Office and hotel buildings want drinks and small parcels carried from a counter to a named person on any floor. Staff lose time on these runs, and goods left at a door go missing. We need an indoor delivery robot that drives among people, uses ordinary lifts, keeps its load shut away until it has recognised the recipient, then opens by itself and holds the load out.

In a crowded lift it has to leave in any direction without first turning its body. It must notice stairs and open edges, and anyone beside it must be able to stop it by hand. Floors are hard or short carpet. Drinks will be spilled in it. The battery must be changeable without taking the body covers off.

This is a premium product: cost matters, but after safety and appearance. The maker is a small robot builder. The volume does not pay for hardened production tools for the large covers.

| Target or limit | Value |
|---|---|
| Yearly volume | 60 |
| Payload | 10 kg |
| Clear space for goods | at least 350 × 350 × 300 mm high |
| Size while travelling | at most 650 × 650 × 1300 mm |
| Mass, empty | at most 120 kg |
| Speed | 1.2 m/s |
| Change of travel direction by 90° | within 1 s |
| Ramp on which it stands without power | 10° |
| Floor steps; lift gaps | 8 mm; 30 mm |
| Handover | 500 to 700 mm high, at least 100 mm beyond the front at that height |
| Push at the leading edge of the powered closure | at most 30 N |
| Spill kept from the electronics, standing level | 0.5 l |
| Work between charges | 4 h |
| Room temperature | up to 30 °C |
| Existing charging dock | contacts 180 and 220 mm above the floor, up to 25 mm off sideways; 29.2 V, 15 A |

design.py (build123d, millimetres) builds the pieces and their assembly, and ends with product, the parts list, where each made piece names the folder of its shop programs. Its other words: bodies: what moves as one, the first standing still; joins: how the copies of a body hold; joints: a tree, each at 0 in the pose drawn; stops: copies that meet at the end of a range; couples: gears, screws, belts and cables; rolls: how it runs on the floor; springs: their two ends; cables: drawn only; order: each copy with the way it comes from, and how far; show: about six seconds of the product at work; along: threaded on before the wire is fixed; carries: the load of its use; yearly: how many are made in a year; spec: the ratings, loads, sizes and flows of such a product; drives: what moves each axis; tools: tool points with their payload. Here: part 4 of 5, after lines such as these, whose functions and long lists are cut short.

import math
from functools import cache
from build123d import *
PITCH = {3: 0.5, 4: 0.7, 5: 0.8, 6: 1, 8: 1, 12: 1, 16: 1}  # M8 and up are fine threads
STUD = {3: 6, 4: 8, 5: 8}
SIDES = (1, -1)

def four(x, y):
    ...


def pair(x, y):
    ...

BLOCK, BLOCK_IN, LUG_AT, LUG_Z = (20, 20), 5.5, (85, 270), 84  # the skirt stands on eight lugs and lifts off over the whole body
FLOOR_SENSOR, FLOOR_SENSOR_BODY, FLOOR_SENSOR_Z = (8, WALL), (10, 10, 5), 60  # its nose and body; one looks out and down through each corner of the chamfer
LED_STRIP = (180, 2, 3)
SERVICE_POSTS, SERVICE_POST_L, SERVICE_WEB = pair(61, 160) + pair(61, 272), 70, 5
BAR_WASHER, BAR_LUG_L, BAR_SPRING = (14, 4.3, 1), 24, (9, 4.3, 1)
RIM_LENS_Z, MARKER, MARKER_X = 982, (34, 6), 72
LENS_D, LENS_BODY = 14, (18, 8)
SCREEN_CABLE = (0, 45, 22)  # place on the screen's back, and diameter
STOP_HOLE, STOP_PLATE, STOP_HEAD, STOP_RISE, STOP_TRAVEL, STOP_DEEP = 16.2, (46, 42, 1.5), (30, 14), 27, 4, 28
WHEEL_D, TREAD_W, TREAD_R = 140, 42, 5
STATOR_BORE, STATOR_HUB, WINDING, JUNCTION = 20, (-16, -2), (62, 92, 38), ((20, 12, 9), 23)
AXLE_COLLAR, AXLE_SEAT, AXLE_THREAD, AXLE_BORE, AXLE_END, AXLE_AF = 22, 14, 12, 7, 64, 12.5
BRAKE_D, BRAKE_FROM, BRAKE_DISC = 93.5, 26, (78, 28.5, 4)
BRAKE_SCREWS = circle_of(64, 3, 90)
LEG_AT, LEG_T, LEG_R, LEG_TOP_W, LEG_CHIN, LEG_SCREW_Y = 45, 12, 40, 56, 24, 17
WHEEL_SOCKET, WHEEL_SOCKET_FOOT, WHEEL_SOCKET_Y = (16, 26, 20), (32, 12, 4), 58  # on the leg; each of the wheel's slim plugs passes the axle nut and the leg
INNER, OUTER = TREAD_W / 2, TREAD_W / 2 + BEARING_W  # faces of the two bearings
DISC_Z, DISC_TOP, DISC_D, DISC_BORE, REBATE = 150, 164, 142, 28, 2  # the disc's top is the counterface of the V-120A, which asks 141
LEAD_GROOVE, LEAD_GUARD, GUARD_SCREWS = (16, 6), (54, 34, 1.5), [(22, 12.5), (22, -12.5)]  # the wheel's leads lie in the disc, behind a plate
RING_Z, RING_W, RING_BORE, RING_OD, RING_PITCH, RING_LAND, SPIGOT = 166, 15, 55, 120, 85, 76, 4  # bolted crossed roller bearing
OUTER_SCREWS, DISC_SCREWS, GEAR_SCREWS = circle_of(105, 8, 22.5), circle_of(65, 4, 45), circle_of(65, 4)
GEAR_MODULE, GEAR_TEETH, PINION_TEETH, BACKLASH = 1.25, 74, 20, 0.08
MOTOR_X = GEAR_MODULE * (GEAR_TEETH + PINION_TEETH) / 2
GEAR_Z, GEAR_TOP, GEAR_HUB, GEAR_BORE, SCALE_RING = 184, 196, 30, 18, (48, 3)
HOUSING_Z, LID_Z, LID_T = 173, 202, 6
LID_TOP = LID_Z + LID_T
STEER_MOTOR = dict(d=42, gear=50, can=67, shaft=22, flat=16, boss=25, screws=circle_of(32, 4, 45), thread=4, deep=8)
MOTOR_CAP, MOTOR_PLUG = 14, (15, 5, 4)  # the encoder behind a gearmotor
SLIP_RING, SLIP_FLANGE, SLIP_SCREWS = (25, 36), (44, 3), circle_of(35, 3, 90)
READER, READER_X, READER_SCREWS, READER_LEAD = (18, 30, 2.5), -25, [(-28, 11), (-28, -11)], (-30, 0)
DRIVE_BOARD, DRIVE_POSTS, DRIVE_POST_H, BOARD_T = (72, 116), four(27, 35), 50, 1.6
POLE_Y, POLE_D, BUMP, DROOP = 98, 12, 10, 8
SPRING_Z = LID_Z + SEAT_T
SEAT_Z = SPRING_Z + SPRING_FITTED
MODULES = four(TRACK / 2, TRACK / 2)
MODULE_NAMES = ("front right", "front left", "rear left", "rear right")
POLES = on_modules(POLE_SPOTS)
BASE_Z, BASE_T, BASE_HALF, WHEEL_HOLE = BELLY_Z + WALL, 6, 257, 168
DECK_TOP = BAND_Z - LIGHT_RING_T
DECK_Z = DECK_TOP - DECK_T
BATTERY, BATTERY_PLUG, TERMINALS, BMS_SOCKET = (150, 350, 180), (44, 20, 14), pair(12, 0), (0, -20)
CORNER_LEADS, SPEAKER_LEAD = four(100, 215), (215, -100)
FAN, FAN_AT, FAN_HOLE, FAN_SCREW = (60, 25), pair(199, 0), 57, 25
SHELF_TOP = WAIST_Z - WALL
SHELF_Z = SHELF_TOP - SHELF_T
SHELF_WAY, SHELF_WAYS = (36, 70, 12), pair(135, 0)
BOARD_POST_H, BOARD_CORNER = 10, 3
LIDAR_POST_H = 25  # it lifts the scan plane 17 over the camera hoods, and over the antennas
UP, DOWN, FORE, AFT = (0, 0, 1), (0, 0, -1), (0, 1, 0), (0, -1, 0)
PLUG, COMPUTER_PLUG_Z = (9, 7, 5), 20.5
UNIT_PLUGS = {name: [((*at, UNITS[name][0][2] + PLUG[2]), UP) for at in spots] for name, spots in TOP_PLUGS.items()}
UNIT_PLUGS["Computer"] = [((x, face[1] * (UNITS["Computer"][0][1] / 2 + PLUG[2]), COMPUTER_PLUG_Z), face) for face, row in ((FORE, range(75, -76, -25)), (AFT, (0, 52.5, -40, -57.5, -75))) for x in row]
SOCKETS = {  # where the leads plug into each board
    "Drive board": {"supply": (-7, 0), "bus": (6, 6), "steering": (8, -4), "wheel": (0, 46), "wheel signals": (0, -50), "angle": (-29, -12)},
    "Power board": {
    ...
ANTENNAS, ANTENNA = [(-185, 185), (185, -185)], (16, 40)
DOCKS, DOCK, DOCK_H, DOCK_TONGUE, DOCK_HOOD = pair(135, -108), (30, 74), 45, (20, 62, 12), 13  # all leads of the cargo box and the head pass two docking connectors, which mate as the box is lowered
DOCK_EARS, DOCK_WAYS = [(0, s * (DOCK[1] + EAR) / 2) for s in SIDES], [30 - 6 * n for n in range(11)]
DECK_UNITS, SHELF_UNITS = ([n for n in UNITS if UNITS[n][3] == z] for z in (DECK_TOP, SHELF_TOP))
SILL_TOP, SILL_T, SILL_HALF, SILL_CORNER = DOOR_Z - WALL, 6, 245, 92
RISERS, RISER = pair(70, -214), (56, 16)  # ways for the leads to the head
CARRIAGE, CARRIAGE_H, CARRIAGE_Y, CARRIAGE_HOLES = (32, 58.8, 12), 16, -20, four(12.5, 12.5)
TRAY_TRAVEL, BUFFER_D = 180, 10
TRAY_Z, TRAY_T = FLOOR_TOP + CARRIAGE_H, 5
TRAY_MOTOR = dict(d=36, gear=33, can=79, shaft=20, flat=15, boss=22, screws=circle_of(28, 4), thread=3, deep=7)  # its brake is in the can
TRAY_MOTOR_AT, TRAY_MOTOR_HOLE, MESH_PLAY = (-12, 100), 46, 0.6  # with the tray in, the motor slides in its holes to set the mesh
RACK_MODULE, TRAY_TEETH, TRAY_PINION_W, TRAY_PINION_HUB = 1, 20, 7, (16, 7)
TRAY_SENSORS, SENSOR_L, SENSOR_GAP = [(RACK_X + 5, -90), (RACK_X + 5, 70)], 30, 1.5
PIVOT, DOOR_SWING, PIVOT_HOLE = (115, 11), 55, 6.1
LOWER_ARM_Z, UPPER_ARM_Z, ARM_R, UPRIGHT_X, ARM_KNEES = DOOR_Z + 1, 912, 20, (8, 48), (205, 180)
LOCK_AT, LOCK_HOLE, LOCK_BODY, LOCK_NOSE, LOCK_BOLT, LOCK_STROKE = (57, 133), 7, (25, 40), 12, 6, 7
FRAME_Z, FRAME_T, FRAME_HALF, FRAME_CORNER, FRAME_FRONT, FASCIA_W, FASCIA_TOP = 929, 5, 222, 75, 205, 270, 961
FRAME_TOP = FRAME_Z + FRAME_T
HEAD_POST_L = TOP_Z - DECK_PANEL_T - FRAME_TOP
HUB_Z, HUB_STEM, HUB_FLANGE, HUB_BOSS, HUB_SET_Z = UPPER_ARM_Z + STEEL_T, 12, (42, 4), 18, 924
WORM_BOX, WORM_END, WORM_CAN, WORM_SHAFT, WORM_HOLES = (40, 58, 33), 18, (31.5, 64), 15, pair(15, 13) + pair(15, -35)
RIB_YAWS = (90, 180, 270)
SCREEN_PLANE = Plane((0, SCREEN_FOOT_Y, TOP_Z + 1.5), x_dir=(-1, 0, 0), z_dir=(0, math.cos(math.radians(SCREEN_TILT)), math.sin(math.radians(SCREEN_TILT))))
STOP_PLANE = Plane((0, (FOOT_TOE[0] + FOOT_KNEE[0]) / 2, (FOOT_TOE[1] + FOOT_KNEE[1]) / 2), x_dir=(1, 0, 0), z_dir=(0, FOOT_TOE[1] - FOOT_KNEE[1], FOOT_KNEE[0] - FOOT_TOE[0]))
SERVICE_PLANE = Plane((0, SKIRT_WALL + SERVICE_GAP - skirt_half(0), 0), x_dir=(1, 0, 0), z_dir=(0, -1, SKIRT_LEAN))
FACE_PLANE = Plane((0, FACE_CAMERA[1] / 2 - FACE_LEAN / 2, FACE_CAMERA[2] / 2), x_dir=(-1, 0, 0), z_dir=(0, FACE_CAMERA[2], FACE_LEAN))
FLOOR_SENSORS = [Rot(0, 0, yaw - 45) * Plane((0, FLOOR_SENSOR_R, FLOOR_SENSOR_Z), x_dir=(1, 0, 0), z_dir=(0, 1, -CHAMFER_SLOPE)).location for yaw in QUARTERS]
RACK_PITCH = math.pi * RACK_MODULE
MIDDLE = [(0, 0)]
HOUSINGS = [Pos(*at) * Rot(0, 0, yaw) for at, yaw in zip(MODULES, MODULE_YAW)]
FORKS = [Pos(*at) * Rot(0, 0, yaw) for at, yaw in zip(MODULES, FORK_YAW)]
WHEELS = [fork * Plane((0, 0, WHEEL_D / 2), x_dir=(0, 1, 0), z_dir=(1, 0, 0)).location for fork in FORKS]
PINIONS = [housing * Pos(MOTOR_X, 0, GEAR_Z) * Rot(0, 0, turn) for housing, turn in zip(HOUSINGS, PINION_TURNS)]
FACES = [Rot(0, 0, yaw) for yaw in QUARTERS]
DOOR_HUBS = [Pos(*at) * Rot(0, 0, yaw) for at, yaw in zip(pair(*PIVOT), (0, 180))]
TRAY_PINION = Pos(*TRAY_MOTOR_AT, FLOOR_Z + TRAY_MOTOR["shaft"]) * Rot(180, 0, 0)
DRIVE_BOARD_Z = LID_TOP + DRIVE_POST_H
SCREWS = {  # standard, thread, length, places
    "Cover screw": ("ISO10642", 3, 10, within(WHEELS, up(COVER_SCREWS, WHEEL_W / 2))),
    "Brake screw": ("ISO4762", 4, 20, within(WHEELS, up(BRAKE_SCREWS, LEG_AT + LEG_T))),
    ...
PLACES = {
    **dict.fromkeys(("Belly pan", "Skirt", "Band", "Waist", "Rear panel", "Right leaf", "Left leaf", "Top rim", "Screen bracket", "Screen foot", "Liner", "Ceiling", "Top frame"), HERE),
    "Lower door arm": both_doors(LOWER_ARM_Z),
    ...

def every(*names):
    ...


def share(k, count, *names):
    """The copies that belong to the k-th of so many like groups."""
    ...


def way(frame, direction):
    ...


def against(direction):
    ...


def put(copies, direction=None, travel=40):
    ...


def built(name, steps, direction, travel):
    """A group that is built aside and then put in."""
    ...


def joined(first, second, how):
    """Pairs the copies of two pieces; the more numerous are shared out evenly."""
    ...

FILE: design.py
def module_steps(k):
    own = lambda *names: share(k, 4, *names)
    name, out, nose = MODULE_NAMES[k], way(WHEELS[k], UP), way(PINIONS[k], (1, 0, 0))
    inner, outer = own("Wheel bearing inner ring"), own("Wheel bearing outer ring")
    wheel = [
        put(own("Axle")), put(own("Stator key"), UP, 10), put(own("Stator"), against(out), 60), put(own("Wheel encoder"), against(out), 15),
        put(own("Wave washer"), against(out), 20),
        *built(f"{name} rotor", [put(own("Wheel shell")), put(own("Tread"), out, 50), put(own("Encoder magnet"), out, 70), put([inner[0], outer[0]], out, 60), put(own("Magnet ring"), out, 45)], against(out), 70),
        *built(f"{name} cover", [put(own("Wheel cover")), put([inner[1], outer[1]], against(out), 20), put(own("Shaft seal"), out, 15)], out, 55),
        put(own("Cover screw"), out, 20), put(own("Brake body", "Brake disc"), out, 45)]
    lid = [
        put(own("Module lid")), put(own("Steering motor", "Steering motor shaft"), UP, 30), put(own("Steering motor screw"), DOWN, 20),
        put(own("Steering pinion"), DOWN, 25), put(own("Pinion set screw"), nose, 25), put(own("Encoder reader"), DOWN, 10), put(own("Reader screw"), DOWN, 15),
        put(own("Slip ring body", "Slip ring rotor"), UP, 30), put(own("Slip ring screw", "Lid grommet"), UP, 15), put(own("Slip ring sleeve"), DOWN, 15), put(own("Damper body", "Damper rod"), UP, 15),
        put(own("Drive board standoff"), UP, 15), put(own("Drive board"), UP, 20), put(own("Drive board screw"), UP, 15)]
    return built(f"{name} module", [
        put(own("Module housing")), put(own("Guide sleeve"), UP, 85), put(own("Upper bush") + own("Floating bush")[:1], UP, 20), put(own("Lower bush") + own("Floating bush")[1:], DOWN, 20), put(own("Dowel", "Diamond pin"), UP, 15),
        put(own("Steering bearing outer ring", "Steering bearing inner ring"), DOWN, 60), put(own("Ring screw"), DOWN, 30), put(own("V-ring"), DOWN, 50),
        *built(f"{name} gear", [put(own("Steering gear")), put(own("Encoder ring"), UP, 10)], UP, 35), put(own("Gear screw"), UP, 40),
        *built(f"{name} fork", [put(own("Rotary disc")), put(own("Fork leg"), DOWN, 10), put(own("Leg screw"), UP, 30), put(own("Wheel socket"), out, 20), put(own("Wheel socket screw"), out, 25)], DOWN, 50),
        put(own("Disc screw", "Lead guard"), DOWN, 30), put(own("Guard screw"), DOWN, 15),
        {"group": f"{name} wheel", "steps": wheel}, {"put": [f"@{name} wheel"], "path": [[22 * v for v in against(out)], [0, 0, -100]]},
        put(own("Axle nut"), out, 15), put(own("Brake screw"), out, 25),
        *built(f"{name} lid", lid, UP, 30), put(own("Lid screw"), UP, 20)], UP, 310)


def each_face(names, frames, direction, travel):
    return [put(share(k, len(frames), *names), way(frame, direction), travel) for k, frame in enumerate(frames)]


def door_steps(k, side):
    own = lambda *names: share(k, 2, *names)
    steps = [put(own("Door post")), put(own("Lower door arm"), DOWN, 10), put(own("Upper door arm"), UP, 10), put(own("Door bush", "Door glide"), DOWN, 10), put(own("Door keeper", "Friction washer"), UP, 10),
             put(own("Door hub"), UP, 20), put(own("Thrust washer"), DOWN, 15), put(own("Clutch spring"), DOWN, 15), put(own("Clutch nut"), DOWN, 15)]
    return [{"group": f"{side} door", "steps": steps}, {"put": [f"@{side} door"], "path": [[0, 0, 6.2], [0, 300, 0]]}]


def panel_steps(k, copy):
    return built(f"panel {k + 1}", [put([copy]), *[put(share(k, 3, name), way(Rot(0, 0, RIB_YAWS[k]), AFT), 30) for name in ("Rib tape", "Panel rib")]], UP, 450)


SERVICE_OUT, SCREEN_OUT, STOP_OUT = (way(plane.location, UP) for plane in (SERVICE_PLANE, SCREEN_PLANE, STOP_PLANE))
PANELS = ["Side panel-2", "Rear panel-1", "Side panel-1"]
ORDER = [
    put(["Base plate-1"]), put(every("Guide pole"), UP), put(every("Pole foot screw"), DOWN), put(every("Bulkhead"), UP),
    *[step for k in range(2) for step in built(f"duct {k + 1}", [put(share(k, 2, "Air duct")), put(share(k, 2, "Duct insert"), DOWN, 20)], UP, 40)],
    put(every("Bulkhead foot screw", "Duct screw", "Jack pad"), DOWN, 20),
    put(every("Speaker", "Skirt lug"), UP), put(every("Lug screw"), UP),
    put(every("Droop spacer"), UP, 270), put(every("Droop ring"), UP, 220),
    *[step for k in range(4) for step in module_steps(k)],
    put(every("Spring"), UP, 125),
    *[step for k in range(8) for step in built(f"spring seat {k + 1}", [put(share(k, 8, "Spring seat")), put(share(k, 8, "Bump ring"), DOWN, 10)], UP, 115)],
    *built("deck", [put(["Module deck-1"]), put(every("Lower post", "Grommet", "Deck guard"), UP), put(every("Lower post foot screw"), DOWN, 20)], UP, 40),
    put(every("Pole top screw", "Bulkhead top screw", "Damper nut"), UP, 25),
    put(every("Fan", "Power board standoff", "Shelf standoff", *DECK_UNITS), UP), put(["Power board-1"], UP), put(every("Fan screw", "Deck unit screw", "Power board screw"), UP, 35),
    put(every("Service standoff"), AFT, 15),

    *built("service panel", [put(["Service panel-1"]), put(every("Charging bar", "Panel magnet", "Main switch", "Release switch"), SERVICE_OUT),
                             put(every("Bar lug", "Bar washer"), against(SERVICE_OUT), 15), put(every("Bar spring washer"), against(SERVICE_OUT), 15), put(every("Bar screw"), against(SERVICE_OUT), 15)], AFT, 60),
    put(every("Service panel screw"), AFT, 25),
    put(["Light ring-1"], UP, 200), put(every("Light ring screw") + every("LED strip")[:4], UP, 20),
    *built("shelf", [put(["Shelf-1"]), put(every("Shelf guard"), UP, 15), *built("nozzle", [put(["Air nozzle-1"]), put(every("Nozzle insert"), UP, 15)], DOWN, 90), put(every("Nozzle screw"), UP, 15)], UP, 170),
    put(every("Shelf screw"), UP, 15),
    *built("band", [put(["Band-1"]), *each_face(["Front bezel"], FACES[::2], AFT, 40), *each_face(["Side bezel"], FACES[1::2], AFT, 40),
                    *each_face(["Sonar"], FACES[::2], FORE, 30), *each_face(["Range sensor"], FACES[1::2], AFT, 20)], UP, 190),
    put(every("Band screw"), UP, 15),
    put(every("Antenna", "Door board standoff", "Lidar standoff", "Dock socket", *SHELF_UNITS), UP), put(every("Door board", "Lidar"), UP), put(every("Shelf unit screw", "Door board screw"), UP, 15),
    *[step for k, face in enumerate(FACES) for step in built(f"camera {k + 1}", [put(share(k, 4, "Camera hood")), put(share(k, 4, "Depth camera"), way(face, FORE), 50), put(share(k, 4, "Camera screw"), way(face, AFT), 15)], UP, 60)],
    put(every("Hood screw"), UP, 15),
    *built("cargo box", [
        put(["Sill-1"]), put(every("Upper post", "Door pivot", "Sill guard", "Sill grommet") + every("Buffer")[4:], UP, 20), put(every("Upper post foot screw", "Pivot nut"), DOWN, 20),
        put(every("Dock plug"), UP, 70), put(every("Dock screw"), UP, 15),
        put(["Waist-1"], UP, 510), put(every("Waist screw", "Floor spacer"), UP, 20),
        *built("cargo floor", [
            put(["Cargo floor-1"]), *[put(share(k, 2, "Rail", "Carriage"), UP, 20) for k in range(2)], put(every("Rail screw"), UP, 15), put(every("Buffer")[:4], UP, 15),
            put(every("Tray sensor"), DOWN, 20), put(every("Sensor nut")[:2], DOWN, 30), put(every("Tray motor", "Tray motor shaft"), DOWN, 30), put(every("Tray motor screw"), UP, 20),
            put(["Tray pinion-1"], UP, 20), put(["Tray set screw-1"], (1, 0, 0), 15), put(every("Floor kerb", "Motor kerb"), UP, 30)], UP, 560),
        put(every("Floor screw"), UP, 30),
        *built("tray", [put(["Tray plate-1"]), put(["Rack-1"], DOWN, 15), put(every("Rack screw"), UP, 15)], UP, 400), put(every("Carriage screw"), UP, 15)], UP, 120),
    put(every("Lower post top screw"), UP, 60), put(every("Floor plug"), UP, 40), put(["Tray pan-1"], UP, 400), put(every("Pan screw"), UP, 15),
    put(["Liner-1"], UP, 400), *each_face(["Liner screw"], FACES[::2], (-1, 0, 0), 15), put(every("Cable clip"), AFT, 15),
    *built("ceiling", [put(["Ceiling-1"]), put(["Small camera-2"], UP, 10)], UP, 45), *each_face(["Ceiling screw"], FACES[::2], (-1, 0, 0), 15),
    *door_steps(0, "Right"), *door_steps(1, "Left"),
    *built("top frame", [put(["Top frame-1"]), *[put(share(k, 2, "Door motor", "Door motor shaft"), UP, 25) for k in range(2)], put(every("Door motor screw"), DOWN, 15), put(every("Door sensor"), UP, 25), put(every("Sensor nut")[2:], UP, 20),
                         *[put(share(k, 2, "Door lock body", "Door lock bolt"), UP, 30) for k in range(2)]], UP, 60),
    put(every("Upper post top screw"), UP, 20), *each_face(["Hub set screw"], DOOR_HUBS, (1, 0, 0), 15),
    *[step for k, copy in enumerate(PANELS) for step in panel_steps(k, copy)], put(every("Rib screw"), UP, 15),
    *built("cap", [
        put(["Top rim-1"]), put(["Deck panel-1"], DOWN, 45), put(["Marker light-1", "Marker light-2", "Small camera-1"], AFT, 15), put(["Rear light-1"], DOWN, 15), put(["LED strip-5"], FORE, 10),
        put(["Stop plate-2"], UP, 10), put(share(1, 2, "Stop button body", "Stop button head"), UP, 35), put(["Stop button nut-2"], DOWN, 30),
        put(every("Cover block")[8:], DOWN), put(every("Block insert")[8:], DOWN, 15), put(every("Deck standoff", "Head standoff"), DOWN, 15),
        *built("face camera", [put(["Camera housing-1"]), put(every("Housing insert"), DOWN, 10), put(["Face camera-1"], way(FACE_PLANE.location, UP), 20)], UP, 20),
        put(every("Camera housing screw"), DOWN, 15),
        *built("screen", [put(["Screen shell-1"]), put(every("Screen insert"), against(SCREEN_OUT), 15), put(["Display tape-1"], SCREEN_OUT, 15), put(["Display-1"], SCREEN_OUT, 15), put(["Screen bracket-1"], against(SCREEN_OUT), 20),
                          put(every("Screen screw", "Screen grommet"), against(SCREEN_OUT), 45)], UP, 20), put(every("Head screw"), UP, 20),
        *built("screen foot", [put(["Screen foot-1"]), put(every("Foot insert"), DOWN, 15), put(["Stop plate-1"], STOP_OUT, 10),
                               put(share(0, 2, "Stop button body", "Stop button head"), STOP_OUT, 35), put(["Stop button nut-1"], against(STOP_OUT), 30)], STOP_OUT, 90),
        put(every("Foot screw"), DOWN, 20)], UP, 60),
    *[{"put": every("Cap screw")[k::2], "path": [[0, 0, -100], [30 * s, 0, 0], [0, 420, 0]]} for k, s in enumerate(SIDES)],
    put(every("Post tape"), FORE, 20), put(["Right leaf-1", "Left leaf-1"], FORE, 110),  # each leaf is located by its arms' nibs and its post's tape, which holds it while the glue cures
    *built("skirt", [put(["Skirt-1"]), *each_face(["Corner pad"], PLACES["Corner pad"], FORE, 110), put(every("Cover block")[:8], DOWN), put(every("Block insert")[:8], DOWN, 15)], UP, 1110),
    put(every("Skirt screw"), DOWN), *built("belly", [put(["Belly pan-1"]), *each_face(["Floor sensor"], FLOOR_SENSORS, DOWN, 15)], DOWN, 80), put(every("Belly screw", "Air filter"), DOWN, 15),
    *built("battery", [put(["Battery cradle-1"]), put(["Battery-1"], UP, 10), put(every("Battery screw"), DOWN, 15)], DOWN, 250), put(every("Cradle screw"), DOWN, 15),
    *built("hatch", [put(["Hatch-1"]), put(every("Hatch magnet"), against(SERVICE_OUT), 10)], SERVICE_OUT, 20),
]

BODIES = {"chassis": []}
for k, name in enumerate(MODULE_NAMES):
    BODIES[f"{name} module"] = share(k, 4, "Module housing", "Guide sleeve", "Upper bush", "Lower bush", "Floating bush", "Dowel", "Diamond pin", "Steering bearing outer ring", "Ring screw", "V-ring", "Module lid", "Lid screw", "Steering motor", "Steering motor screw",
                                     "Encoder reader", "Reader screw", "Lid grommet", "Slip ring body", "Slip ring screw", "Damper rod", "Drive board standoff", "Drive board", "Drive board screw")
    BODIES[f"{name} pinion"] = share(k, 4, "Steering motor shaft", "Steering pinion", "Pinion set screw")
    BODIES[f"{name} fork"] = share(k, 4, "Rotary disc", "Disc screw", "Steering bearing inner ring", "Steering gear", "Gear screw", "Encoder ring", "Slip ring rotor", "Slip ring sleeve", "Fork leg", "Leg screw",
                                   "Axle", "Axle nut", "Stator", "Stator key", "Wheel encoder", "Wheel bearing inner ring", "Wave washer", "Brake body", "Brake screw", "Wheel socket", "Wheel socket screw", "Lead guard", "Guard screw")
    BODIES[f"{name} wheel"] = share(k, 4, "Wheel shell", "Tread", "Magnet ring", "Encoder magnet", "Wheel cover", "Cover screw", "Shaft seal", "Wheel bearing outer ring", "Brake disc")
for k, side in enumerate(("Right", "Left")):
    BODIES[f"{side.lower()} door"] = [f"{side} leaf-1", *share(k, 2, "Door post", "Post tape", "Lower door arm", "Upper door arm", "Door bush", "Door glide", "Door keeper", "Door hub", "Friction washer", "Thrust washer", "Clutch spring", "Clutch nut",
                                                              "Hub set screw", "Door motor shaft")]
    BODIES[f"{side.lower()} lock"] = share(k, 2, "Door lock bolt")
BODIES["tray"] = every("Tray plate", "Tray pan", "Pan screw", "Carriage", "Carriage screw", "Rack", "Rack screw")
BODIES["tray pinion"] = every("Tray motor shaft", "Tray pinion", "Tray set screw")
BODIES["hatch"] = every("Hatch", "Hatch magnet")
STOP_BUTTONS = ("stop button", "front stop button")
for k, name in enumerate(STOP_BUTTONS):
    BODIES[name] = share(k, 2, "Stop button head")

JOINS = [join for row in [
    ("Corner pad", "Skirt", "glue"), (every("Cover block")[:8], "Skirt", "glue"), (every("Cover block")[8:], "Deck panel", "glue"), ("Panel magnet", "Service panel", "glue"), ("Hatch magnet", "Hatch", "glue"), ("Lid grommet", "Module lid", "glue"), ("Screen grommet", "Screen bracket", "glue"), (every("Main switch", "Release switch"), "Service panel", "snap"),
    (every("LED strip")[:4], "Light ring", "glue"), (["LED strip-5"], "Rear light", "glue"), ("Rear light", "Top rim", "glue"), ("Deck panel", "Top rim", "glue"), ("Marker light", "Top rim", "glue"),
    ("Small camera", ["Top rim-1", "Ceiling-1"], "glue"), ("Face camera", "Camera housing", "glue"), ("Display", "Display tape", "glue"), ("Display tape", "Screen shell", "glue"),
    ("Housing insert", "Camera housing", "press"), ("Foot insert", "Screen foot", "press"), ("Screen insert", "Screen shell", "press"), ("Block insert", "Cover block", "press"), ("Duct insert", "Air duct", "press"), ("Nozzle insert", "Air nozzle", "press"),  # the knurled inserts are melted in
    ("Grommet", "Module deck", "snap"), ("Deck guard", "Module deck", "snap"), ("Shelf guard", "Shelf", "snap"), ("Sill guard", "Sill", "snap"), ("Cable clip", "Liner", "glue"),
    ("Floor kerb", "Cargo floor", "glue"), ("Motor kerb", "Cargo floor", "glue"), ("Floor plug", "Cargo floor", "snap"), ("Sill grommet", "Sill", "glue"), ("Floor sensor", "Belly pan", "glue"),
    ("Door glide", "Lower door arm", "press"), ("Door keeper", "Upper door arm", "press"),  # their stems are barbed
    ("Front bezel", "Band", "glue"), ("Side bezel", "Band", "glue"), ("Sonar", "Front bezel", "glue"), ("Range sensor", "Side bezel", "glue"), ("Panel rib", "Rib tape", "glue"), ("Rib tape", PANELS, "glue"),
    ("Door post", "Lower door arm", "weld"), ("Door post", "Upper door arm", "weld"), ("Door post", "Post tape", "glue"), *[(every("Right leaf", "Left leaf"), name, "glue") for name in ("Post tape", "Lower door arm", "Upper door arm")],
    ("Door bush", "Lower door arm", "press"), ("Speaker", "Base plate", "glue"), ("Air filter", "Base plate", "magnet"),
    ("Tread", "Wheel shell", "overmould"), ("Magnet ring", "Wheel shell", "glue"), ("Encoder magnet", "Wheel shell", "glue"), ("Wheel encoder", "Axle", "glue"), ("Stator", "Axle", "glue"), ("Stator key", "Axle", "press"),
    (every("Wheel bearing outer ring")[::2], "Wheel shell", "press"), (every("Wheel bearing outer ring")[1::2], "Wheel cover", "press"), ("Shaft seal", "Wheel cover", "press"),
    ("Encoder ring", "Steering gear", "glue"), ("Slip ring sleeve", "Slip ring rotor", "press"), ("Slip ring sleeve", "Steering gear", "press"), ("V-ring", "Steering bearing outer ring", "press"), ("Dowel", "Module housing", "press"), ("Diamond pin", "Module housing", "press"),
    ("Guide sleeve", "Module housing", "press"), ("Upper bush", every("Guide sleeve")[::2], "press"), ("Lower bush", every("Guide sleeve")[::2], "press"), ("Floating bush", every("Guide sleeve")[1::2], "press"),
    ("Bump ring", "Spring seat", "glue"), ("Droop ring", "Droop spacer", "glue"),
] for join in joined(*row)]

JOINTS, DRIVES, COUPLES, STOPS = [], [], [], []
for k, (name, at) in enumerate(zip(MODULE_NAMES, MODULES)):
    n = k + 1
    JOINTS += [
        {"name": f"{name} suspension", "type": "slide", "on": "chassis", "moves": f"{name} module", "at": [*at, LID_Z], "axis": UP, "range": [-DROOP, BUMP]},
        {"name": f"{name} steering", "type": "hinge", "on": f"{name} module", "moves": f"{name} fork", "at": [*at, RING_Z + RING_W / 2], "axis": UP},
        {"name": f"{name} pinion", "type": "hinge", "on": f"{name} module", "moves": f"{name} pinion", "at": list(PLACES["Steering pinion"][k].position), "axis": UP},
        {"name": f"{name} wheel", "type": "hinge", "on": f"{name} fork", "moves": f"{name} wheel", "at": [*at, WHEEL_D / 2], "axis": (-1, 0, 0)}]
    DRIVES += [  # steering: rated by the motor's side load of 120 N, peak 3.5 N m x 3.7 at the driver's limit, 117 rpm / 3.7 on 25.6 V; wheel: 1.2 m/s on 140 mm
        {"joint": f"{name} steering", "by": [f"Steering motor-{n}", f"Steering motor shaft-{n}"], "rated": 5, "peak": 12, "speed": 180},
        {"joint": f"{name} wheel", "by": [f"Stator-{n}", f"Magnet ring-{n}"], "rated": 8, "peak": 15, "speed": 982, "brake": True}]
    COUPLES.append({"follows": f"{name} pinion", "drive": f"{name} steering", "ratio": -GEAR_TEETH / PINION_TEETH, "between": [f"Steering pinion-{n}", f"Steering gear-{n}"]})
    STOPS += [{"joint": f"{name} suspension", "at": BUMP, "between": [f"Upper bush-{n}", f"Bump ring-{2 * n - 1}"]}, {"joint": f"{name} suspension", "at": -DROOP, "between": [f"Lower bush-{n}", f"Droop ring-{2 * n - 1}"]}]
DOORS_OPEN, UNLOCKED = {"right door": DOOR_SWING, "left door": DOOR_SWING}, {"right lock": LOCK_STROKE, "left lock": LOCK_STROKE}
for n, (name, lock, at, bolt, axis) in enumerate(zip(DOORS_OPEN, UNLOCKED, pair(*PIVOT), pair(*LOCK_AT), (DOWN, UP)), 1):
    solenoid = [f"Door lock body-{n}", f"Door lock bolt-{n}"]
    JOINTS += [
        {"name": lock, "type": "slide", "on": "chassis", "moves": lock, "at": [*bolt, FRAME_Z], "axis": UP, "range": [0, LOCK_STROKE]},
        {"name": name, "type": "hinge", "on": "chassis", "moves": name, "at": [*at, (LOWER_ARM_Z + HUB_Z) / 2], "axis": axis, "range": [0, DOOR_SWING], "after": {lock: LOCK_STROKE}}]
    DRIVES += [
        {"joint": lock, "by": solenoid, "rated": 4, "peak": 4, "speed": 100},
        {"joint": name, "by": [f"Door motor-{n}", f"Door motor shaft-{n}"], "rated": 3.5, "peak": 5, "speed": 30}]
    STOPS += [{"joint": name, "at": angle, "between": [f"Lower door arm-{n}", f"Buffer-{first + n}"]} for angle, first in ((0, 4), (DOOR_SWING, 6))]
    STOPS += [{"joint": lock, "at": end, "between": solenoid} for end in (0, LOCK_STROKE)]
JOINTS += [
    {"name": "tray", "type": "slide", "on": "chassis", "moves": "tray", "at": [0, CARRIAGE_Y, TRAY_Z], "axis": FORE, "range": [0, TRAY_TRAVEL], "after": {**UNLOCKED, **DOORS_OPEN}},
    {"name": "tray pinion", "type": "hinge", "on": "chassis", "moves": "tray pinion", "at": list(TRAY_PINION.position), "axis": UP},
    {"name": "hatch", "type": "slide", "on": "chassis", "moves": "hatch", "at": list(PLACES["Hatch magnet"][0].position), "axis": SERVICE_OUT, "range": [0, 40], "loose": True},
    *[{"name": name, "type": "slide", "on": "chassis", "moves": name, "at": list(place.position), "axis": way(place, DOWN), "range": [0, STOP_TRAVEL], "holds_by": share(k, 2, "Stop button body", "Stop button head")}
      for k, (name, place) in enumerate(zip(STOP_BUTTONS, PLACES["Stop button head"]))]]
DRIVES.append({"joint": "tray", "by": every("Tray motor", "Tray motor shaft"), "rated": 50, "peak": 55, "speed": 100, "brake": True})  # the motor's own 0.6 N m at 10 mm, less the rack's loss; the door board limits its current to half of that. The brake holds 190 N, and a stop asks 40
COUPLES.append({"follows": "tray pinion", "drive": "tray", "ratio": 360 / (RACK_PITCH * TRAY_TEETH), "between": ["Tray pinion-1", "Rack-1"]})
STOPS += [{"joint": "tray", "at": 0, "between": ["Carriage-1", "Buffer-1"]}, {"joint": "tray", "at": TRAY_TRAVEL, "between": ["Carriage-1", "Buffer-3"]},
          *[{"joint": name, "at": STOP_TRAVEL, "between": share(k, 2, "Stop button body", "Stop button head")} for k, name in enumerate(STOP_BUTTONS)]]
SPRINGS = [{"copy": copy, "from": [f"{MODULE_NAMES[k // 2]} module", [*POLES[k], SPRING_Z]], "to": ["chassis", [*POLES[k], SEAT_Z]]} for k, copy in enumerate(every("Spring"))]

# ---- Cables
# They are drawn taut; those to the pack, the modules and the head have a loop to let them out
BEND = 3.2  # least radius, in diameters
RED, ORANGE, DARK, BLUE = "#b02018 rubber", "#d06a18 rubber", "black rubber", "#27509a rubber"


def cable(d, finish, start, end, *via, on="chassis", onto=None, frame=Location()):
    """From one plug to another, each a point and the way out of it. On the way, a number is a height to go to and a pair a spot to run to."""
    (first, out), (last, back) = ((Vector(at), Vector(direction)) for at, direction in (start, end))
    points, tail = [first, first + out * 5 * d * (abs(out.Z) < 0.99)], last + back * 5 * d * (abs(back.Z) < 0.99)
    for step in (*via, (tail.X, tail.Y)):
        here = points[-1]
        points.append(Vector(*step, here.Z) if isinstance(step, tuple) else Vector(here.X, here.Y, step))
    points += [tail, last]
    points = [p for p, before in zip(points, [None] + points) if before is None or (p - before).length > 0.01]
    ways = [(b - a).normalized() for a, b in zip(points, points[1:])]
    stops = [(first, ways[0])]
    for p, a, b in zip(points[1:], ways, ways[1:]):
        if a.get_angle(b) > 0.5:
            reach = BEND * d * math.tan(math.radians(a.get_angle(b) / 2))
            stops += [(p - a * reach, a), (p + b * reach, b)]
    stops.append((last, ways[-1]))
    bodies = [on] * (len(stops) - 3) + [onto or on] * 3
    return {"d": d, "finish": finish, "through": [[body, [round(v, 2) for v in (frame * Pos(p)).position], way(frame, tuple(a))] for body, (p, a) in zip(bodies, stops)]}


def outlet(name, k, at, direction=UP):
    """A point of a piece's k-th copy, and the way that the lead leaves it."""
    return (PLACES[name][k] * Pos(*at)).position, way(PLACES[name][k], direction)


def plug(name, n, k=0):
    return outlet(name, k, *UNIT_PLUGS[name][n])


def socket(name, label, k=0):
    return outlet(name, k, (*SOCKETS[name][label], BOARD_T))


def fuse(n):
    return plug("Fuse block", n)


def power(label):
    return socket("Power board", label)


def doors(label):
    return socket("Door board", label)


def riser(side, n):
    """One of nine places in a way to the head."""
    return (side * (RISERS[0][0] + 5 * (n - 4)), RISERS[0][1])


def dock(half_name, side, n, z):
    """A way of a docking connector, on the face toward the robot's middle."""
    return outlet(half_name, SIDES.index(side), (-side * DOCK[0] / 2, DOCK_WAYS[n], z), (-side, 0, 0))


def to_head(d, finish, start, side, n, end, *via, below=None):
    """A lead to a docking connector, and its sequel over the sill and up behind the liner."""
    top = dock("Dock plug", side, n, DOCK_HOOD - 5)
    return [cable(d, finish, start, dock("Dock socket", side, n, COMPUTER_PLUG_Z), *(below or [SHELF_LANES[2 + n % 2]])), cable(d, finish, top, end, (riser(side, n)[0], top[0].Y), riser(side, n), *via)]


def to_tray(d, start, side, n, end, *via):
    """A lead from the tray's drive to a docking connector, and its sequel."""
    return [cable(d, DARK, start, dock("Dock plug", side, n, SHELF_LANES[2] - SILL_TOP), *via, SHELF_LANES[2]), cable(d, DARK, end, dock("Dock socket", side, n, COMPUTER_PLUG_Z), SHELF_LANES[3])]


def shelf_way(side, n, across=0):
    return (side * SHELF_WAYS[0][0] + across, 10 * n - 20)


LOW_LANE, DECK_LANES, SHELF_LANES, HEAD_LANE = 295, (359, 367, 375, 383, 391, 399, 410), (476, 485, 495, 501), 980
GROOVE_LANE = DISC_Z + (LEAD_GROOVE[1] + REBATE) / 2
WHEEL_LEADS = [(2, ORANGE, -5.5, (-1.2, -1.2)), (2, ORANGE, -3.2, (1.2, -1.2)), (2, ORANGE, -0.9, (-1.2, 1.2)), (2.5, DARK, 1.8, (1.2, 1.2))]  # with their places in the disc's groove and in the axle
# Rails
#   Battery 25.6 V, 100 A main fuse: pack's plug to fuse block, whose branches have breakers that reset once the power has been off.
#   Charging 29.2 V, 15 A: bars, two ideal diodes on the power board, fuse block. It needs no logic, so it wakes a flat pack, and the bars are never live from inside.
#   Motors 25.6 V, 90 A peak: fuse block, two contactors in series, fuse block again; 25 A to each drive board, 7.5 A to the door board.
#     The safety controller first charges its 4.2 mF through 22 ohm for 0.5 s. Above 31 V the shunt regulator takes the braking, 350 W.
#   Logic 25.6 V, 10 A: fuse block to the power board, through the main switch, to the converters; by resetting fuses to bus cables (2 A), safety controller with brakes and contactor coils (4 A), fans and light (1.1 A).
#   Brakes 24 V, 2 A: from the safety controller's contacts, or from the release switch, through the power board and the bus cables; 1.1 A fuse in each module. They share nothing with the motor rail.
#   19 V, 6 A: right converter to the computer. 12 V, 10 A: left converter to router and display. 5 V, 3 A: the computer's USB.
# Drivers and inputs
#   Wheel motor (18 A), its Hall sensors, encoder and brake (0.5 A): drive board, slip ring, the socket on the leg; three phase leads of 1.5 mm2, a signal lead and the brake's lead.
#   Steering motor (3.5 A) with its encoder, and the ring encoder: drive board, each by its own lead.
#   Door motors (0.85 A) with their encoders, door locks (0.2 A), tray motor (limited to 0.5 A) with encoder and brake, six end sensors, marker and rear lights: door board. A door whose encoder stalls goes back.
#   Fans, speaker, light ring, ultrasonic and range sensors, the pack's management board: power board, which is also the hub of the CAN bus (125 kbit/s).
#   Cameras, inertial unit and display: computer. Lidars and antennas: router, which also feeds the lidars.
#   Stop buttons, in series: two channels to the safety controller, which lets the wheels ramp down for 0.5 s, then opens both contactors and the brakes' rail. It reads the contactors' mirror contacts before each start.
#   Floor sensors: safety controller; they stop it in time from 0.6 m/s, or from 0.4 down a ramp of 10 degrees. Faster it goes only toward one of its faces, whose depth camera sees the floor from 0.9 m ahead of the wheels.
#   Release switch: feeds the brakes from the pack, or from the release battery if that is flat, whatever stop button and main switch say; the safety controller then keeps the contactors open.
#   Main switch off: contactors and brakes drop, and the door locks let go, so that the doors can be pushed open against their clutches.
CABLES = []
for k, name in enumerate(MODULE_NAMES):
    module, fork, board_top = dict(on=f"{name} module", frame=HOUSINGS[k]), dict(on=f"{name} fork", frame=FORKS[k]), DRIVE_BOARD_Z + BOARD_T
    on_board = lambda label: ((*SOCKETS["Drive board"][label], board_top), UP)
    axis_z, ring_z, junction = WHEEL_D / 2, LID_TOP + 24, WHEEL_D / 2 + JUNCTION[1] - JUNCTION[0][1] / 2
    CABLES += [
        cable(6, ORANGE, fuse((11, 6, 7, 10)[k]), socket("Drive board", "supply", k), DECK_LANES[4 + k // 2], onto=f"{name} module"),
        cable(4, BLUE, power(name), socket("Drive board", "bus", k), DECK_LANES[3], *[[(85, 40)], [(-85, 40)], [], []][k], onto=f"{name} module"),
        cable(4, DARK, ((MOTOR_X, 0, LID_TOP + STEER_MOTOR["gear"] + STEER_MOTOR["can"] + MOTOR_CAP + MOTOR_PLUG[2]), UP), on_board("steering"), DECK_LANES[0], **module),
        cable(5, ORANGE, ((0, SLIP_RING[0] / 2, ring_z), FORE), on_board("wheel"), (0, 78), LOW_LANE, **module),
        cable(4, DARK, ((0, -SLIP_RING[0] / 2, ring_z), AFT), on_board("wheel signals"), (0, -76), LOW_LANE, **module),
        cable(2, DARK, ((*READER_LEAD, LID_Z), UP), on_board("angle"), ring_z, (-44, 0), 282, **module),
        cable(1.5, DARK, ((6 - OUTER, 0, axis_z), (1, 0, 0)), ((3, 0, junction), DOWN), **fork),
        cable(2, DARK, ((0, 5, GEAR_Z), DOWN), ((LEG_AT - 8, 5, axis_z + BRAKE_D / 2), UP), GROOVE_LANE, **fork)]
    for d, finish, across, (y, z) in WHEEL_LEADS:
        CABLES += [
            cable(d, finish, ((0, across, GEAR_Z), DOWN), ((AXLE_END + 2, across, axis_z + WHEEL_SOCKET_Y + WHEEL_SOCKET[1] / 2), UP), GROOVE_LANE, **fork),
            cable(d, finish, ((AXLE_END + 9 - z, y, axis_z + WHEEL_SOCKET_Y - WHEEL_SOCKET[1] / 2), DOWN), ((4 + z, y, junction), DOWN), axis_z + z, **fork)]
REAR_LEFT_HOLE, REAR_RIGHT_HOLE = CORNER_LEADS[2:]
beside = lambda hole, dx, dy=0: (hole[0] + dx, hole[1] + dy)
CABLES += [
    *[cable(7, finish, outlet("Battery", 0, (*at, BATTERY[2] + BATTERY_PLUG[2])), fuse(n), DECK_LANES[5]) for finish, at, n in zip((RED, DARK), TERMINALS, (3, 1))],
    *[cable(7, RED, start, end, DECK_LANES[6]) for start, end in ((fuse(4), plug("Contactor", 1)), (plug("Contactor", 0), plug("Contactor", 1, 1)), (plug("Contactor", 0, 1), fuse(0)))],
    cable(4, ORANGE, fuse(8), plug("Shunt regulator", 1), DECK_LANES[3]), cable(2, ORANGE, power("precharge"), plug("Shunt regulator", 0), DECK_LANES[2], (100, 20), (100, 190)),
    *[cable(2, finish, *[(at + Vector(0, 2.5 * s), out) for at, out in (plug("Release battery", 0), power("release battery"))], DECK_LANES[2]) for finish, s in ((RED, -1), (DARK, 1))],
    cable(4, BLUE, outlet("Battery", 0, (*BMS_SOCKET, BATTERY[2] + BATTERY_PLUG[2])), power("battery"), DECK_LANES[0]),
    cable(5, RED, fuse(5), power("supply"), DECK_LANES[4]), cable(5, RED, fuse(2), power("charge out"), DECK_LANES[4]),
    *[cable(4, finish, lug, (power("charge in")[0] + Vector(3.6 * s, 0), UP), (80 * s, lug[0].Y), LOW_LANE + 10, hole, DECK_LANES[2])
      for finish, n, s, hole in ((RED, 0, 1, REAR_RIGHT_HOLE), (DARK, 1, -1, REAR_LEFT_HOLE)) for lug in [outlet("Bar lug", n, (BAR_LUG_L, 0, 3.2), (1, 0, 0))]],
    cable(4, DARK, outlet("Main switch", 0, (0, 0, -14), DOWN), power("main switch"), beside(REAR_LEFT_HOLE, 6, 4), DECK_LANES[1]),
    cable(3, RED, outlet("Release switch", 0, (0, 0, -14), DOWN), power("release switch"), beside(REAR_RIGHT_HOLE, -6, 4), DECK_LANES[1]),
    cable(3, DARK, outlet("Speaker", 0, (0, 0, 17)), power("speaker"), LOW_LANE, SPEAKER_LEAD, DECK_LANES[1]),
    cable(3, DARK, power("light"), outlet("LED strip", 2, (70, 0, LED_STRIP[2])), DECK_LANES[0]),
    *[cable(3, DARK, outlet("LED strip", k, (-70, 0, LED_STRIP[2])), outlet("LED strip", (k + 1) % 4, (70, 0, LED_STRIP[2])), 350) for k in (2, 3, 0)],
    *[cable(3, DARK, outlet("Sonar", k, (0, 0, 0), DOWN), power(f"{end} sonar")) for k, end in enumerate(("front", "rear"))],
    *[cable(2, DARK, outlet("Range sensor", k, (0, 0, -3), DOWN), power(f"{side} range"), via) for k, (side, via) in enumerate((("left", (-225, -100)), ("right", (150, 0))))],
    cable(3, DARK, outlet("Fan", 0, (-26, -16, FAN[1])), power("right fan"), DECK_LANES[2]),
    cable(3, DARK, outlet("Fan", 1, (7, FAN[0] / 2, 3), FORE), power("left fan"), DECK_LANES[2], (FAN_AT[1][0] + 7, -100)),
    *[cable(4, RED, power(f"{side} converter"), plug("Converter", 0, k), DECK_LANES[3]) for k, side in enumerate(("right", "left"))],
    # from the deck to the shelf
    cable(4, RED, plug("Converter", 1), plug("Computer", 0), SHELF_LANES[0]),
    cable(4, RED, plug("Converter", 2, 1), plug("Router", 0), SHELF_LANES[0]),
    cable(3, BLUE, power("computer"), plug("Computer", 1), DECK_LANES[6], shelf_way(1, 0), SHELF_LANES[1]),
    cable(3, BLUE, power("safety"), plug("Safety controller", 0), DECK_LANES[5], shelf_way(1, 1), SHELF_LANES[1]),
    *[cable(3, DARK, plug("Contactor", 2, k), plug("Safety controller", 1 + k), DECK_LANES[6], shelf_way(1, 3, -6 * k), SHELF_LANES[1]) for k in range(2)],
    cable(3, RED, power("safety outputs"), plug("Safety controller", 3), DECK_LANES[5], shelf_way(1, 1, -6), SHELF_LANES[1]),
    *[cable(2, DARK, outlet("Floor sensor", k, (-x * y * FLOOR_SENSOR_BODY[0] / 2, 0, -6), (-x * y, 0, 0)), plug("Safety controller", 5 + k),
            110, (190 * x, 262 * y), (140 * x, 262 * y), LOW_LANE, beside(hole, 5 * x, 5 * y), DECK_LANES[6] + 8, shelf_way(1, 3 - k, 10), SHELF_LANES[2]) for k, ((x, y), hole) in enumerate(zip(four(1, 1), CORNER_LEADS))],
    cable(4, ORANGE, fuse(9), doors("supply"), DECK_LANES[6] + 6, shelf_way(1, 4), SHELF_LANES[3]),
    cable(3, BLUE, power("door board"), doors("bus"), DECK_LANES[6], shelf_way(-1, 0), SHELF_LANES[1]),
    *to_tray(3.5, outlet("Tray motor", 0, (0, 0, -TRAY_MOTOR["gear"] - TRAY_MOTOR["can"] - MOTOR_CAP - MOTOR_PLUG[2]), DOWN), -1, 9, doors("tray motor"), 387, beside(TRAY_MOTOR_AT, -22, 11)),
    # on the shelf
    *[part for k, label in enumerate(("tray in", "tray out")) for part in to_tray(3, outlet("Tray sensor", k, (0, 0, SENSOR_L)), 1, 10 - k, doors(label))],
    cable(3, DARK, outlet("Depth camera", 0, (0, 0, 0), DOWN), plug("Computer", 3), SHELF_LANES[0], (25, 100)),
    cable(3, DARK, outlet("Depth camera", 1, (0, 0, 0), DOWN), plug("Computer", 6), (-201, 40), (-110, 40)),
    cable(3, DARK, outlet("Depth camera", 2, (0, 0, 0), DOWN), plug("Computer", 7)),
    cable(3, DARK, outlet("Depth camera", 3, (0, 0, 0), DOWN), plug("Computer", 2), SHELF_LANES[0]),
    cable(3, DARK, plug("Inertial unit", 0), plug("Computer", 4), SHELF_LANES[0]), cable(4, BLUE, plug("Router", 1), plug("Computer", 5), SHELF_LANES[1]),
    cable(4, BLUE, outlet("Lidar", 0, (0, 0, 0), DOWN), plug("Router", 5), SHELF_TOP + 10, (140, 126), SHELF_LANES[0], (0, 135)),
    cable(4, BLUE, outlet("Lidar", 1, (0, 0, 0), DOWN), plug("Router", 3), SHELF_TOP + 10, (-155, -155), (-155, 50), SHELF_LANES[0]),
    cable(2, DARK, outlet("Antenna", 0, (ANTENNA[0] / 2, 0, 6), (1, 0, 0)), plug("Router", 4), SHELF_LANES[0]),
    cable(2, DARK, outlet("Antenna", 1, (-ANTENNA[0] / 2, 0, 6), (-1, 0, 0)), plug("Router", 2), SHELF_LANES[2], (100, -170)),
    # through the docking connectors, and up behind the liner to the head
    *to_head(2, DARK, doors("rear light"), -1, 3, outlet("LED strip", 4, (-30, 0, LED_STRIP[2])), HEAD_LANE),
    *to_head(3, RED, plug("Safety controller", 4), 1, 3, outlet("Stop button body", 0, (0, 0, -STOP_DEEP), DOWN), HEAD_LANE - 25),
    cable(3, RED, outlet("Stop button body", 0, (-4.5, 0, -STOP_DEEP), DOWN), outlet("Stop button body", 1, (0, 0, -STOP_DEEP), DOWN), HEAD_LANE - 30, (60, 158)),
    *to_head(3, RED, plug("Converter", 1, 1), 1, 2, outlet("Display", 0, (3, SCREEN_CABLE[1], 0), DOWN), HEAD_LANE - 12),
    *to_head(3.5, DARK, plug("Computer", 8), 1, 0, outlet("Display", 0, (-3, SCREEN_CABLE[1], 0), DOWN), HEAD_LANE - 6, below=[(102.5, -182.5)]),
    *to_head(2, DARK, plug("Computer", 9), -1, 0, outlet("Face camera", 0, (0, 0, 0), DOWN), HEAD_LANE + 7, (-14, 140), below=[(-110, -175)]),
    *to_head(2, DARK, plug("Computer", 10), -1, 1, outlet("Small camera", 0, (0, 0, -LENS_BODY[1]), DOWN), RIM_LENS_Z, (-20, 140), below=[(-110, -175)]),
    *to_head(2, DARK, plug("Computer", 11), -1, 2, outlet("Small camera", 1, (0, 0, -LENS_BODY[1]), DOWN), HEAD_LANE - 25, below=[(-110, -175)])]

for k, (side, s) in enumerate((("right", 1), ("left", -1))):
    CABLES += [
        *to_head(2, DARK, doors(f"{side} marker"), s, 4, outlet("Marker light", k, (0, 0, -3), DOWN), RIM_LENS_Z),
        *to_head(2, DARK, doors(f"{side} lock"), s, 5, outlet("Door lock body", k, (0, -LOCK_BODY[0] / 2, FRAME_TOP + 28), AFT), FRAME_TOP + 28),
        *to_head(3, DARK, doors(f"{side} shut"), s, 6, outlet("Door sensor", 2 * k, (0, 0, SENSOR_L)), HEAD_LANE - 6, (s * 80, 160)),
        *to_head(3, DARK, doors(f"{side} open"), s, 7, outlet("Door sensor", 2 * k + 1, (0, 0, SENSOR_L)), HEAD_LANE - 6),
        *to_head(3.5, ORANGE, doors(f"{side} motor"), s, 8, outlet("Door motor", k, (0, WORM_END - WORM_BOX[1] - WORM_CAN[1], WORM_BOX[2] / 2), AFT), FRAME_TOP + WORM_BOX[2] / 2)]

# ---- The pieces
GREY, SILVER, GLOSS, MATT, POWDER = "#8d908e paint", "#a3a5a2 paint", "#141416 gloss plastic", "#161617 paint", "#2b2c2e paint"
ANODISED = "#1c1c1e anodised aluminium"
ALUMINIUM, BENT_ALUMINIUM, STEEL = "aluminium 6061-T6", "aluminium 5052-H32", "mild steel S235"
MADE = {
    **dict.fromkeys(("Belly pan", "Skirt", "Hatch"), ("ABS", GREY)),
    **dict.fromkeys(("Band", "Front bezel", "Side bezel"), ("ABS", SILVER)),
    **dict.fromkeys(("Waist", "Rear panel", "Side panel", "Right leaf", "Left leaf"), ("PC", GLOSS)),  # black, but clear to the lidars' infrared
    **dict.fromkeys(("Service panel", "Camera hood", "Screen shell", "Screen foot"), ("ABS", MATT)),
    **dict.fromkeys(("Light ring", "Rear light"), ("acrylic", "#f2f0ff plastic")),
    **dict.fromkeys(("Panel rib", "Screen bracket", "Liner", "Ceiling", "Top frame"), (BENT_ALUMINIUM, POWDER)),
    **dict.fromkeys(("Base plate", "Battery cradle", "Lower door arm", "Upper door arm"), (STEEL, POWDER)),
    **dict.fromkeys(("Module deck", "Bulkhead", "Skirt lug"), (STEEL, "zinc steel")),
    **dict.fromkeys(("Wheel shell", "Wheel cover", "Sill", "Cargo floor", "Tray plate"), (ALUMINIUM, ANODISED)),
    "Fork leg": ("aluminium 7075-T6", ANODISED), "Cover block": ("ABS", "grey plastic"),
    **dict.fromkeys(("Rotary disc", "Module housing", "Module lid", "Guide sleeve", "Spring seat", "Droop spacer", "Shelf"), (ALUMINIUM, "aluminium")),
    **dict.fromkeys(("Lower post", "Upper post"), ("aluminium 6063-T6", "aluminium")),
    **dict.fromkeys(("Steering pinion", "Tray pinion"), ("steel C45", "blackened steel")),
    **dict.fromkeys(("Axle", "Steering gear", "Rack"), ("alloy steel 42CrMo4", "blackened steel")),  # tempered as sold
    "Guide pole": ("hardened shaft steel", "ground steel"),
    **dict.fromkeys(("Door hub", "Door pivot"), ("stainless steel 303", "stainless steel")),
    **dict.fromkeys(("Drive board", "Power board", "Door board"), ("FR4", "green plastic")),
    "Corner pad": ("rubber EPDM", "#4d4f55 rubber"), "Tread": ("TPU", "#202022 rubber"), "Charging bar": ("copper", "nickel"), "Spring": ("spring steel", "blackened steel"),
    "Top rim": ("ABS", "#4b4643 paint"), "Deck panel": ("ABS", "#453b36 paint"), "Camera housing": ("ABS", "#c9cacc paint"), "Stop plate": ("ABS", "#f0c030 plastic"), "Tray pan": ("ABS", "#3a3d42 plastic"),
    "Door post": (STEEL, POWDER), "Floor kerb": ("rubber EPDM", "black rubber"), "Lead guard": (BENT_ALUMINIUM, "aluminium"),
    **dict.fromkeys(("Air duct", "Air nozzle"), ("ABS", "black plastic")),
}


def thread(d, start, end, male=False):
    return {"male": male, "d": d, "pitch": PITCH[d], "from": list(start), "to": list(end)}


def holes(d, spots, mouth, floor):
    return [thread(d, (*at, mouth), (*at, floor)) for at in spots]


def bought(name, finish, material, grams, threads=()):
    return {"bought": name, "finish": finish, "material": material, "grams": grams, **({"threads": list(threads)} if threads else {})}


def standoff(d, length, grams, male=True):
    foot = thread(d, (0, 0, 0), (0, 0, -STUD[d] if male else STUD[d] + 1), male)
    return bought(f"hexagon standoff M{d} x {length}, {'male' if male else 'female'} and female", "nickel", "brass", grams, [foot, *holes(d, MIDDLE, length, length - STUD[d] - 1)])


def rubber(name, grams, material="rubber EPDM"):
    return bought(name, "black rubber", material, grams)


def barrel_sensor(name):
    return bought(name, "nickel", "brass", 10, [thread(8, (0, 0, 0), (0, 0, SENSOR_L), True)])


HUB_MOTOR = "outer-rotor frameless torque motor 110 x 28, 24 V, 160 W, 8 N m, 18 A peak, Hall sensors"
BRAKE = "slim spring-applied brake 6 N m, 24 V 12 W, 93.5 x 19, bore 44"
SLEWING = "bolted crossed roller bearing 55 x 120 x 15, static 29.5 kN"
STEERING = "steering motor 42 mm with 51:1 planetary gearhead and encoder, 24 V 2.8 A, 110 rpm, 2.7 N m"
TRAY_DRIVE = "tray motor 36 mm with 19:1 planetary gearhead, encoder and spring-applied brake 0.1 N m, 24 V 1 A, 300 rpm, 0.6 N m"
WORM = "door motor with self-locking worm gearhead 58 x 40 and encoder, 24 V 0.6 A, 10 rpm, 3.5 N m"
SLIP = "capsule slip ring 25 mm, 3 x 20 A and 8 x 2 A"
GUIDE = "linear ball guide 15 x 280"
DAMPER = "oil damper 16 mm, 25 mm stroke, 600 N s/m"
E_STOP = "latching mushroom stop switch, two break contacts, 24 V 3 A"
ANGLE = "absolute magnetic ring encoder 48 mm, 17 bit SSI, 3.3 V, with a plug on the reader"
LOCK = "solenoid bolt 6 mm, stroke 7, locked under power, spring return, 24 V 5 W, 4 N"
DOCKING = "floating docking connector, 11 ways for power, signals, USB and video, 5 A a pin"
BLACK = "black plastic"
BOUGHT = {
    **{name: {"bought": f"{standard} M{d}x{length}"} for name, (standard, d, length, _) in SCREWS.items()},
    **dict.fromkeys(("Panel magnet", "Hatch magnet"), {"bought": "MAGNET 6x2.5"}),
    "Encoder magnet": bought("diametrically magnetised encoder magnet 6 x 2.5", "nickel", "neodymium", 0.5),
    **dict.fromkeys(("Wheel bearing inner ring", "Wheel bearing outer ring"), {"bought": "BEARING 6003"}),
    **dict.fromkeys(("Damper nut", "Pivot nut"), {"bought": "ISO7040 M6"}),
    **dict.fromkeys(("Axle nut", "Clutch nut"), {"bought": "ISO4035 M12x1"}), "Sensor nut": {"bought": "ISO4035 M8x1"}, "Dowel": {"bought": "ISO2338 4x12"}, "Housing insert": {"bought": "INSERT M3x6"},
    **dict.fromkeys(("Foot insert", "Block insert", "Duct insert", "Nozzle insert"), {"bought": "INSERT M4x8"}), "Screen insert": {"bought": "INSERT M4x6"},
    "Stator": bought(HUB_MOTOR, "copper", "electrical steel and copper", 1050), "Magnet ring": bought(HUB_MOTOR, "nickel", "steel and neodymium", 385),
    "Diamond pin": bought("diamond locating pin, hardened, head 4 x 5, press-fit shank 5 x 7", "ground steel", "steel", 1),
    "Stator key": bought("parallel key DIN 6885 A 5 x 5 x 12", "steel", "steel C45", 2), "Shaft seal": bought("shaft seal 17 x 30 x 7 A", "black rubber", "rubber NBR", 6),
    "Wheel encoder": bought("on-axis magnetic encoder 14 mm, 4096 steps, 3.3 V", BLACK, "pa6", 2),
    "Brake body": bought(BRAKE, "blackened steel", "steel", 530, holes(4, BRAKE_SCREWS, LEG_AT, LEG_AT - 10)), "Brake disc": bought(BRAKE, "blackened steel", "steel", 60),
    "Steering bearing outer ring": bought(SLEWING, "ground steel", "bearing steel", 631), "Steering bearing inner ring": bought(SLEWING, "ground steel", "bearing steel", 369, holes(5, DISC_SCREWS + GEAR_SCREWS, RING_W, 0)),
    "V-ring": rubber("V-ring V-120A", 20, "rubber NBR"),  # 10.5 wide and 108 in the bore when free; drawn nearly as fitted
    "Steering motor": bought(STEERING, "grey zinc steel", "steel and zinc", 702, holes(4, STEER_MOTOR["screws"], 0, -STEER_MOTOR["deep"])), "Steering motor shaft": bought(STEERING, "steel", "steel C45", 12),
    "Encoder ring": bought(ANGLE, "blackened steel", "steel", 22), "Encoder reader": bought(ANGLE, "green plastic", "FR4", 3),
    "Slip ring body": bought(SLIP, BLACK, "pa6", 45), "Slip ring rotor": bought(SLIP, "brass", "brass and epoxy", 35), "Slip ring sleeve": rubber("silicone sleeve 14.5 x 18.5 x 10", 1, "silicone"),
    "Damper body": bought(DAMPER, "blackened steel", "steel", 75, [thread(6, (0, 0, DECK_Z), (0, 0, DECK_TOP + 9), True)]), "Damper rod": bought(DAMPER, "chrome", "steel", 15, [thread(5, (0, 0, LID_TOP), (0, 0, LID_Z + 1), True)]),
    **dict.fromkeys(("Upper bush", "Lower bush"), bought("flanged plain bush 12 x 14 x 15, flange 20, plastic", "#c9b45a plastic", "acetal (POM)", 1)),
    "Floating bush": bought("flanged plain bush 12.3 x 14 x 15, flange 20, plastic", "#c9b45a plastic", "acetal (POM)", 1),
    "Lid grommet": rubber("slit cable bush 3 x 6", 0.2), "Screen grommet": rubber("slit cable bush 17 x 22", 2), "Grommet": rubber("push-in rubber grommet for a 30 mm hole, 30 x 24, 5 mm panel", 5),
    "Deck guard": rubber("edge guard for 5 mm, cut to length", 9), "Shelf guard": rubber("edge guard for 5 mm, cut to length", 6), "Sill guard": rubber("edge guard for 6 mm, cut to length", 7),
    "Sill grommet": rubber("cable bush 8 x 12", 0.5), "Floor plug": rubber("blanking plug for an 11 mm hole, 5 mm panel", 1), "Motor kerb": rubber("rubber washer 52 x 40 x 5", 5),
    **dict.fromkeys(("Rib tape", "Post tape"), rubber("double-sided structural foam tape 19 x 0.6, cut to length", 2.6, "foam")),
    "Display tape": rubber("double-sided structural foam tape 10 x 0.6, cut to length", 3, "foam"),
    "Cable clip": bought("self-adhesive flat cable clamp 53 x 14", BLACK, "pa6", 4), "Door glide": bought("glide 10 x 4 on a barbed stem of 4", "white plastic", "acetal (POM)", 0.5),
    "Door keeper": bought("glide 10 x 13 on a barbed stem of 4", "white plastic", "acetal (POM)", 1.5),
    "Friction washer": bought("friction washer 42 x 12.2 x 1, friction 0.4", "#4a4038 plastic", "phenolic laminate", 2), "Thrust washer": bought("PTFE-faced thrust washer 26 x 12.2 x 1", "steel", "steel", 3),
    "Clutch spring": bought("disc spring DIN 2093 B 25 x 12.2 x 0.9, free height 1.6", "blackened steel", "spring steel", 2.6),
    "Door lock body": bought(LOCK, "zinc steel", "steel and copper", 110, [thread(LOCK_NOSE, (0, 0, HUB_Z + 2), (0, 0, FRAME_TOP), True)]), "Door lock bolt": bought(LOCK, "steel", "steel", 18),
    "Wave washer": bought("wave washer 22 x 17.2, free height 1.8, 80 N", "blackened steel", "spring steel", 0.5),
    "Wheel socket": bought("socket block for three 3.5 mm bullet plugs, 30 A, and an M8 signal plug", BLACK, "pa6", 16),
    "Bar lug": bought("tinned copper ring lug M4, wide palm, 4 mm2, 30 A", "tin", "copper", 4), "Bar washer": bought("large washer 14 x 4.3 x 1", "zinc steel", "steel", 1.1),
    "Bar spring washer": bought("conical spring washer DIN 6796 4", "zinc steel", "spring steel", 0.4),
    "Dock socket": bought(DOCKING + ", socket", BLACK, "pa6", 110), "Dock plug": bought(DOCKING + ", plug", BLACK, "pa6", 130),
    "Jack pad": bought("steel foot 30 x 4, M6 stud", "zinc steel", "steel", 23, [thread(6, (0, 0, 0), (0, 0, -BASE_T), True)]),
    "Door bush": bought("flanged plain bush 8 x 10 x 5.5, flange 15, plastic", "#c9b45a plastic", "acetal (POM)", 0.4),
    **dict.fromkeys(("Bump ring", "Droop ring"), bought("urethane stop ring 20 x 12 x 6", "#c0501e rubber", "TPU", 1.4)),
    "Drive board standoff": standoff(3, DRIVE_POST_H, 10), "Power board standoff": standoff(3, BOARD_POST_H, 2), "Door board standoff": standoff(3, BOARD_POST_H, 2),
    "Shelf standoff": standoff(5, SHELF_Z - DECK_TOP, 46), "Head standoff": standoff(4, HEAD_POST_L, 20, male=False),
    "Deck standoff": standoff(4, HEAD_POST_L - BLOCK[1], 14), "Service standoff": standoff(3, SERVICE_POST_L, 15), "Lidar standoff": standoff(4, LIDAR_POST_H, 8),
    "Floor spacer": bought("aluminium spacer 12 x 5.3 x 15", "aluminium", "aluminium", 4),
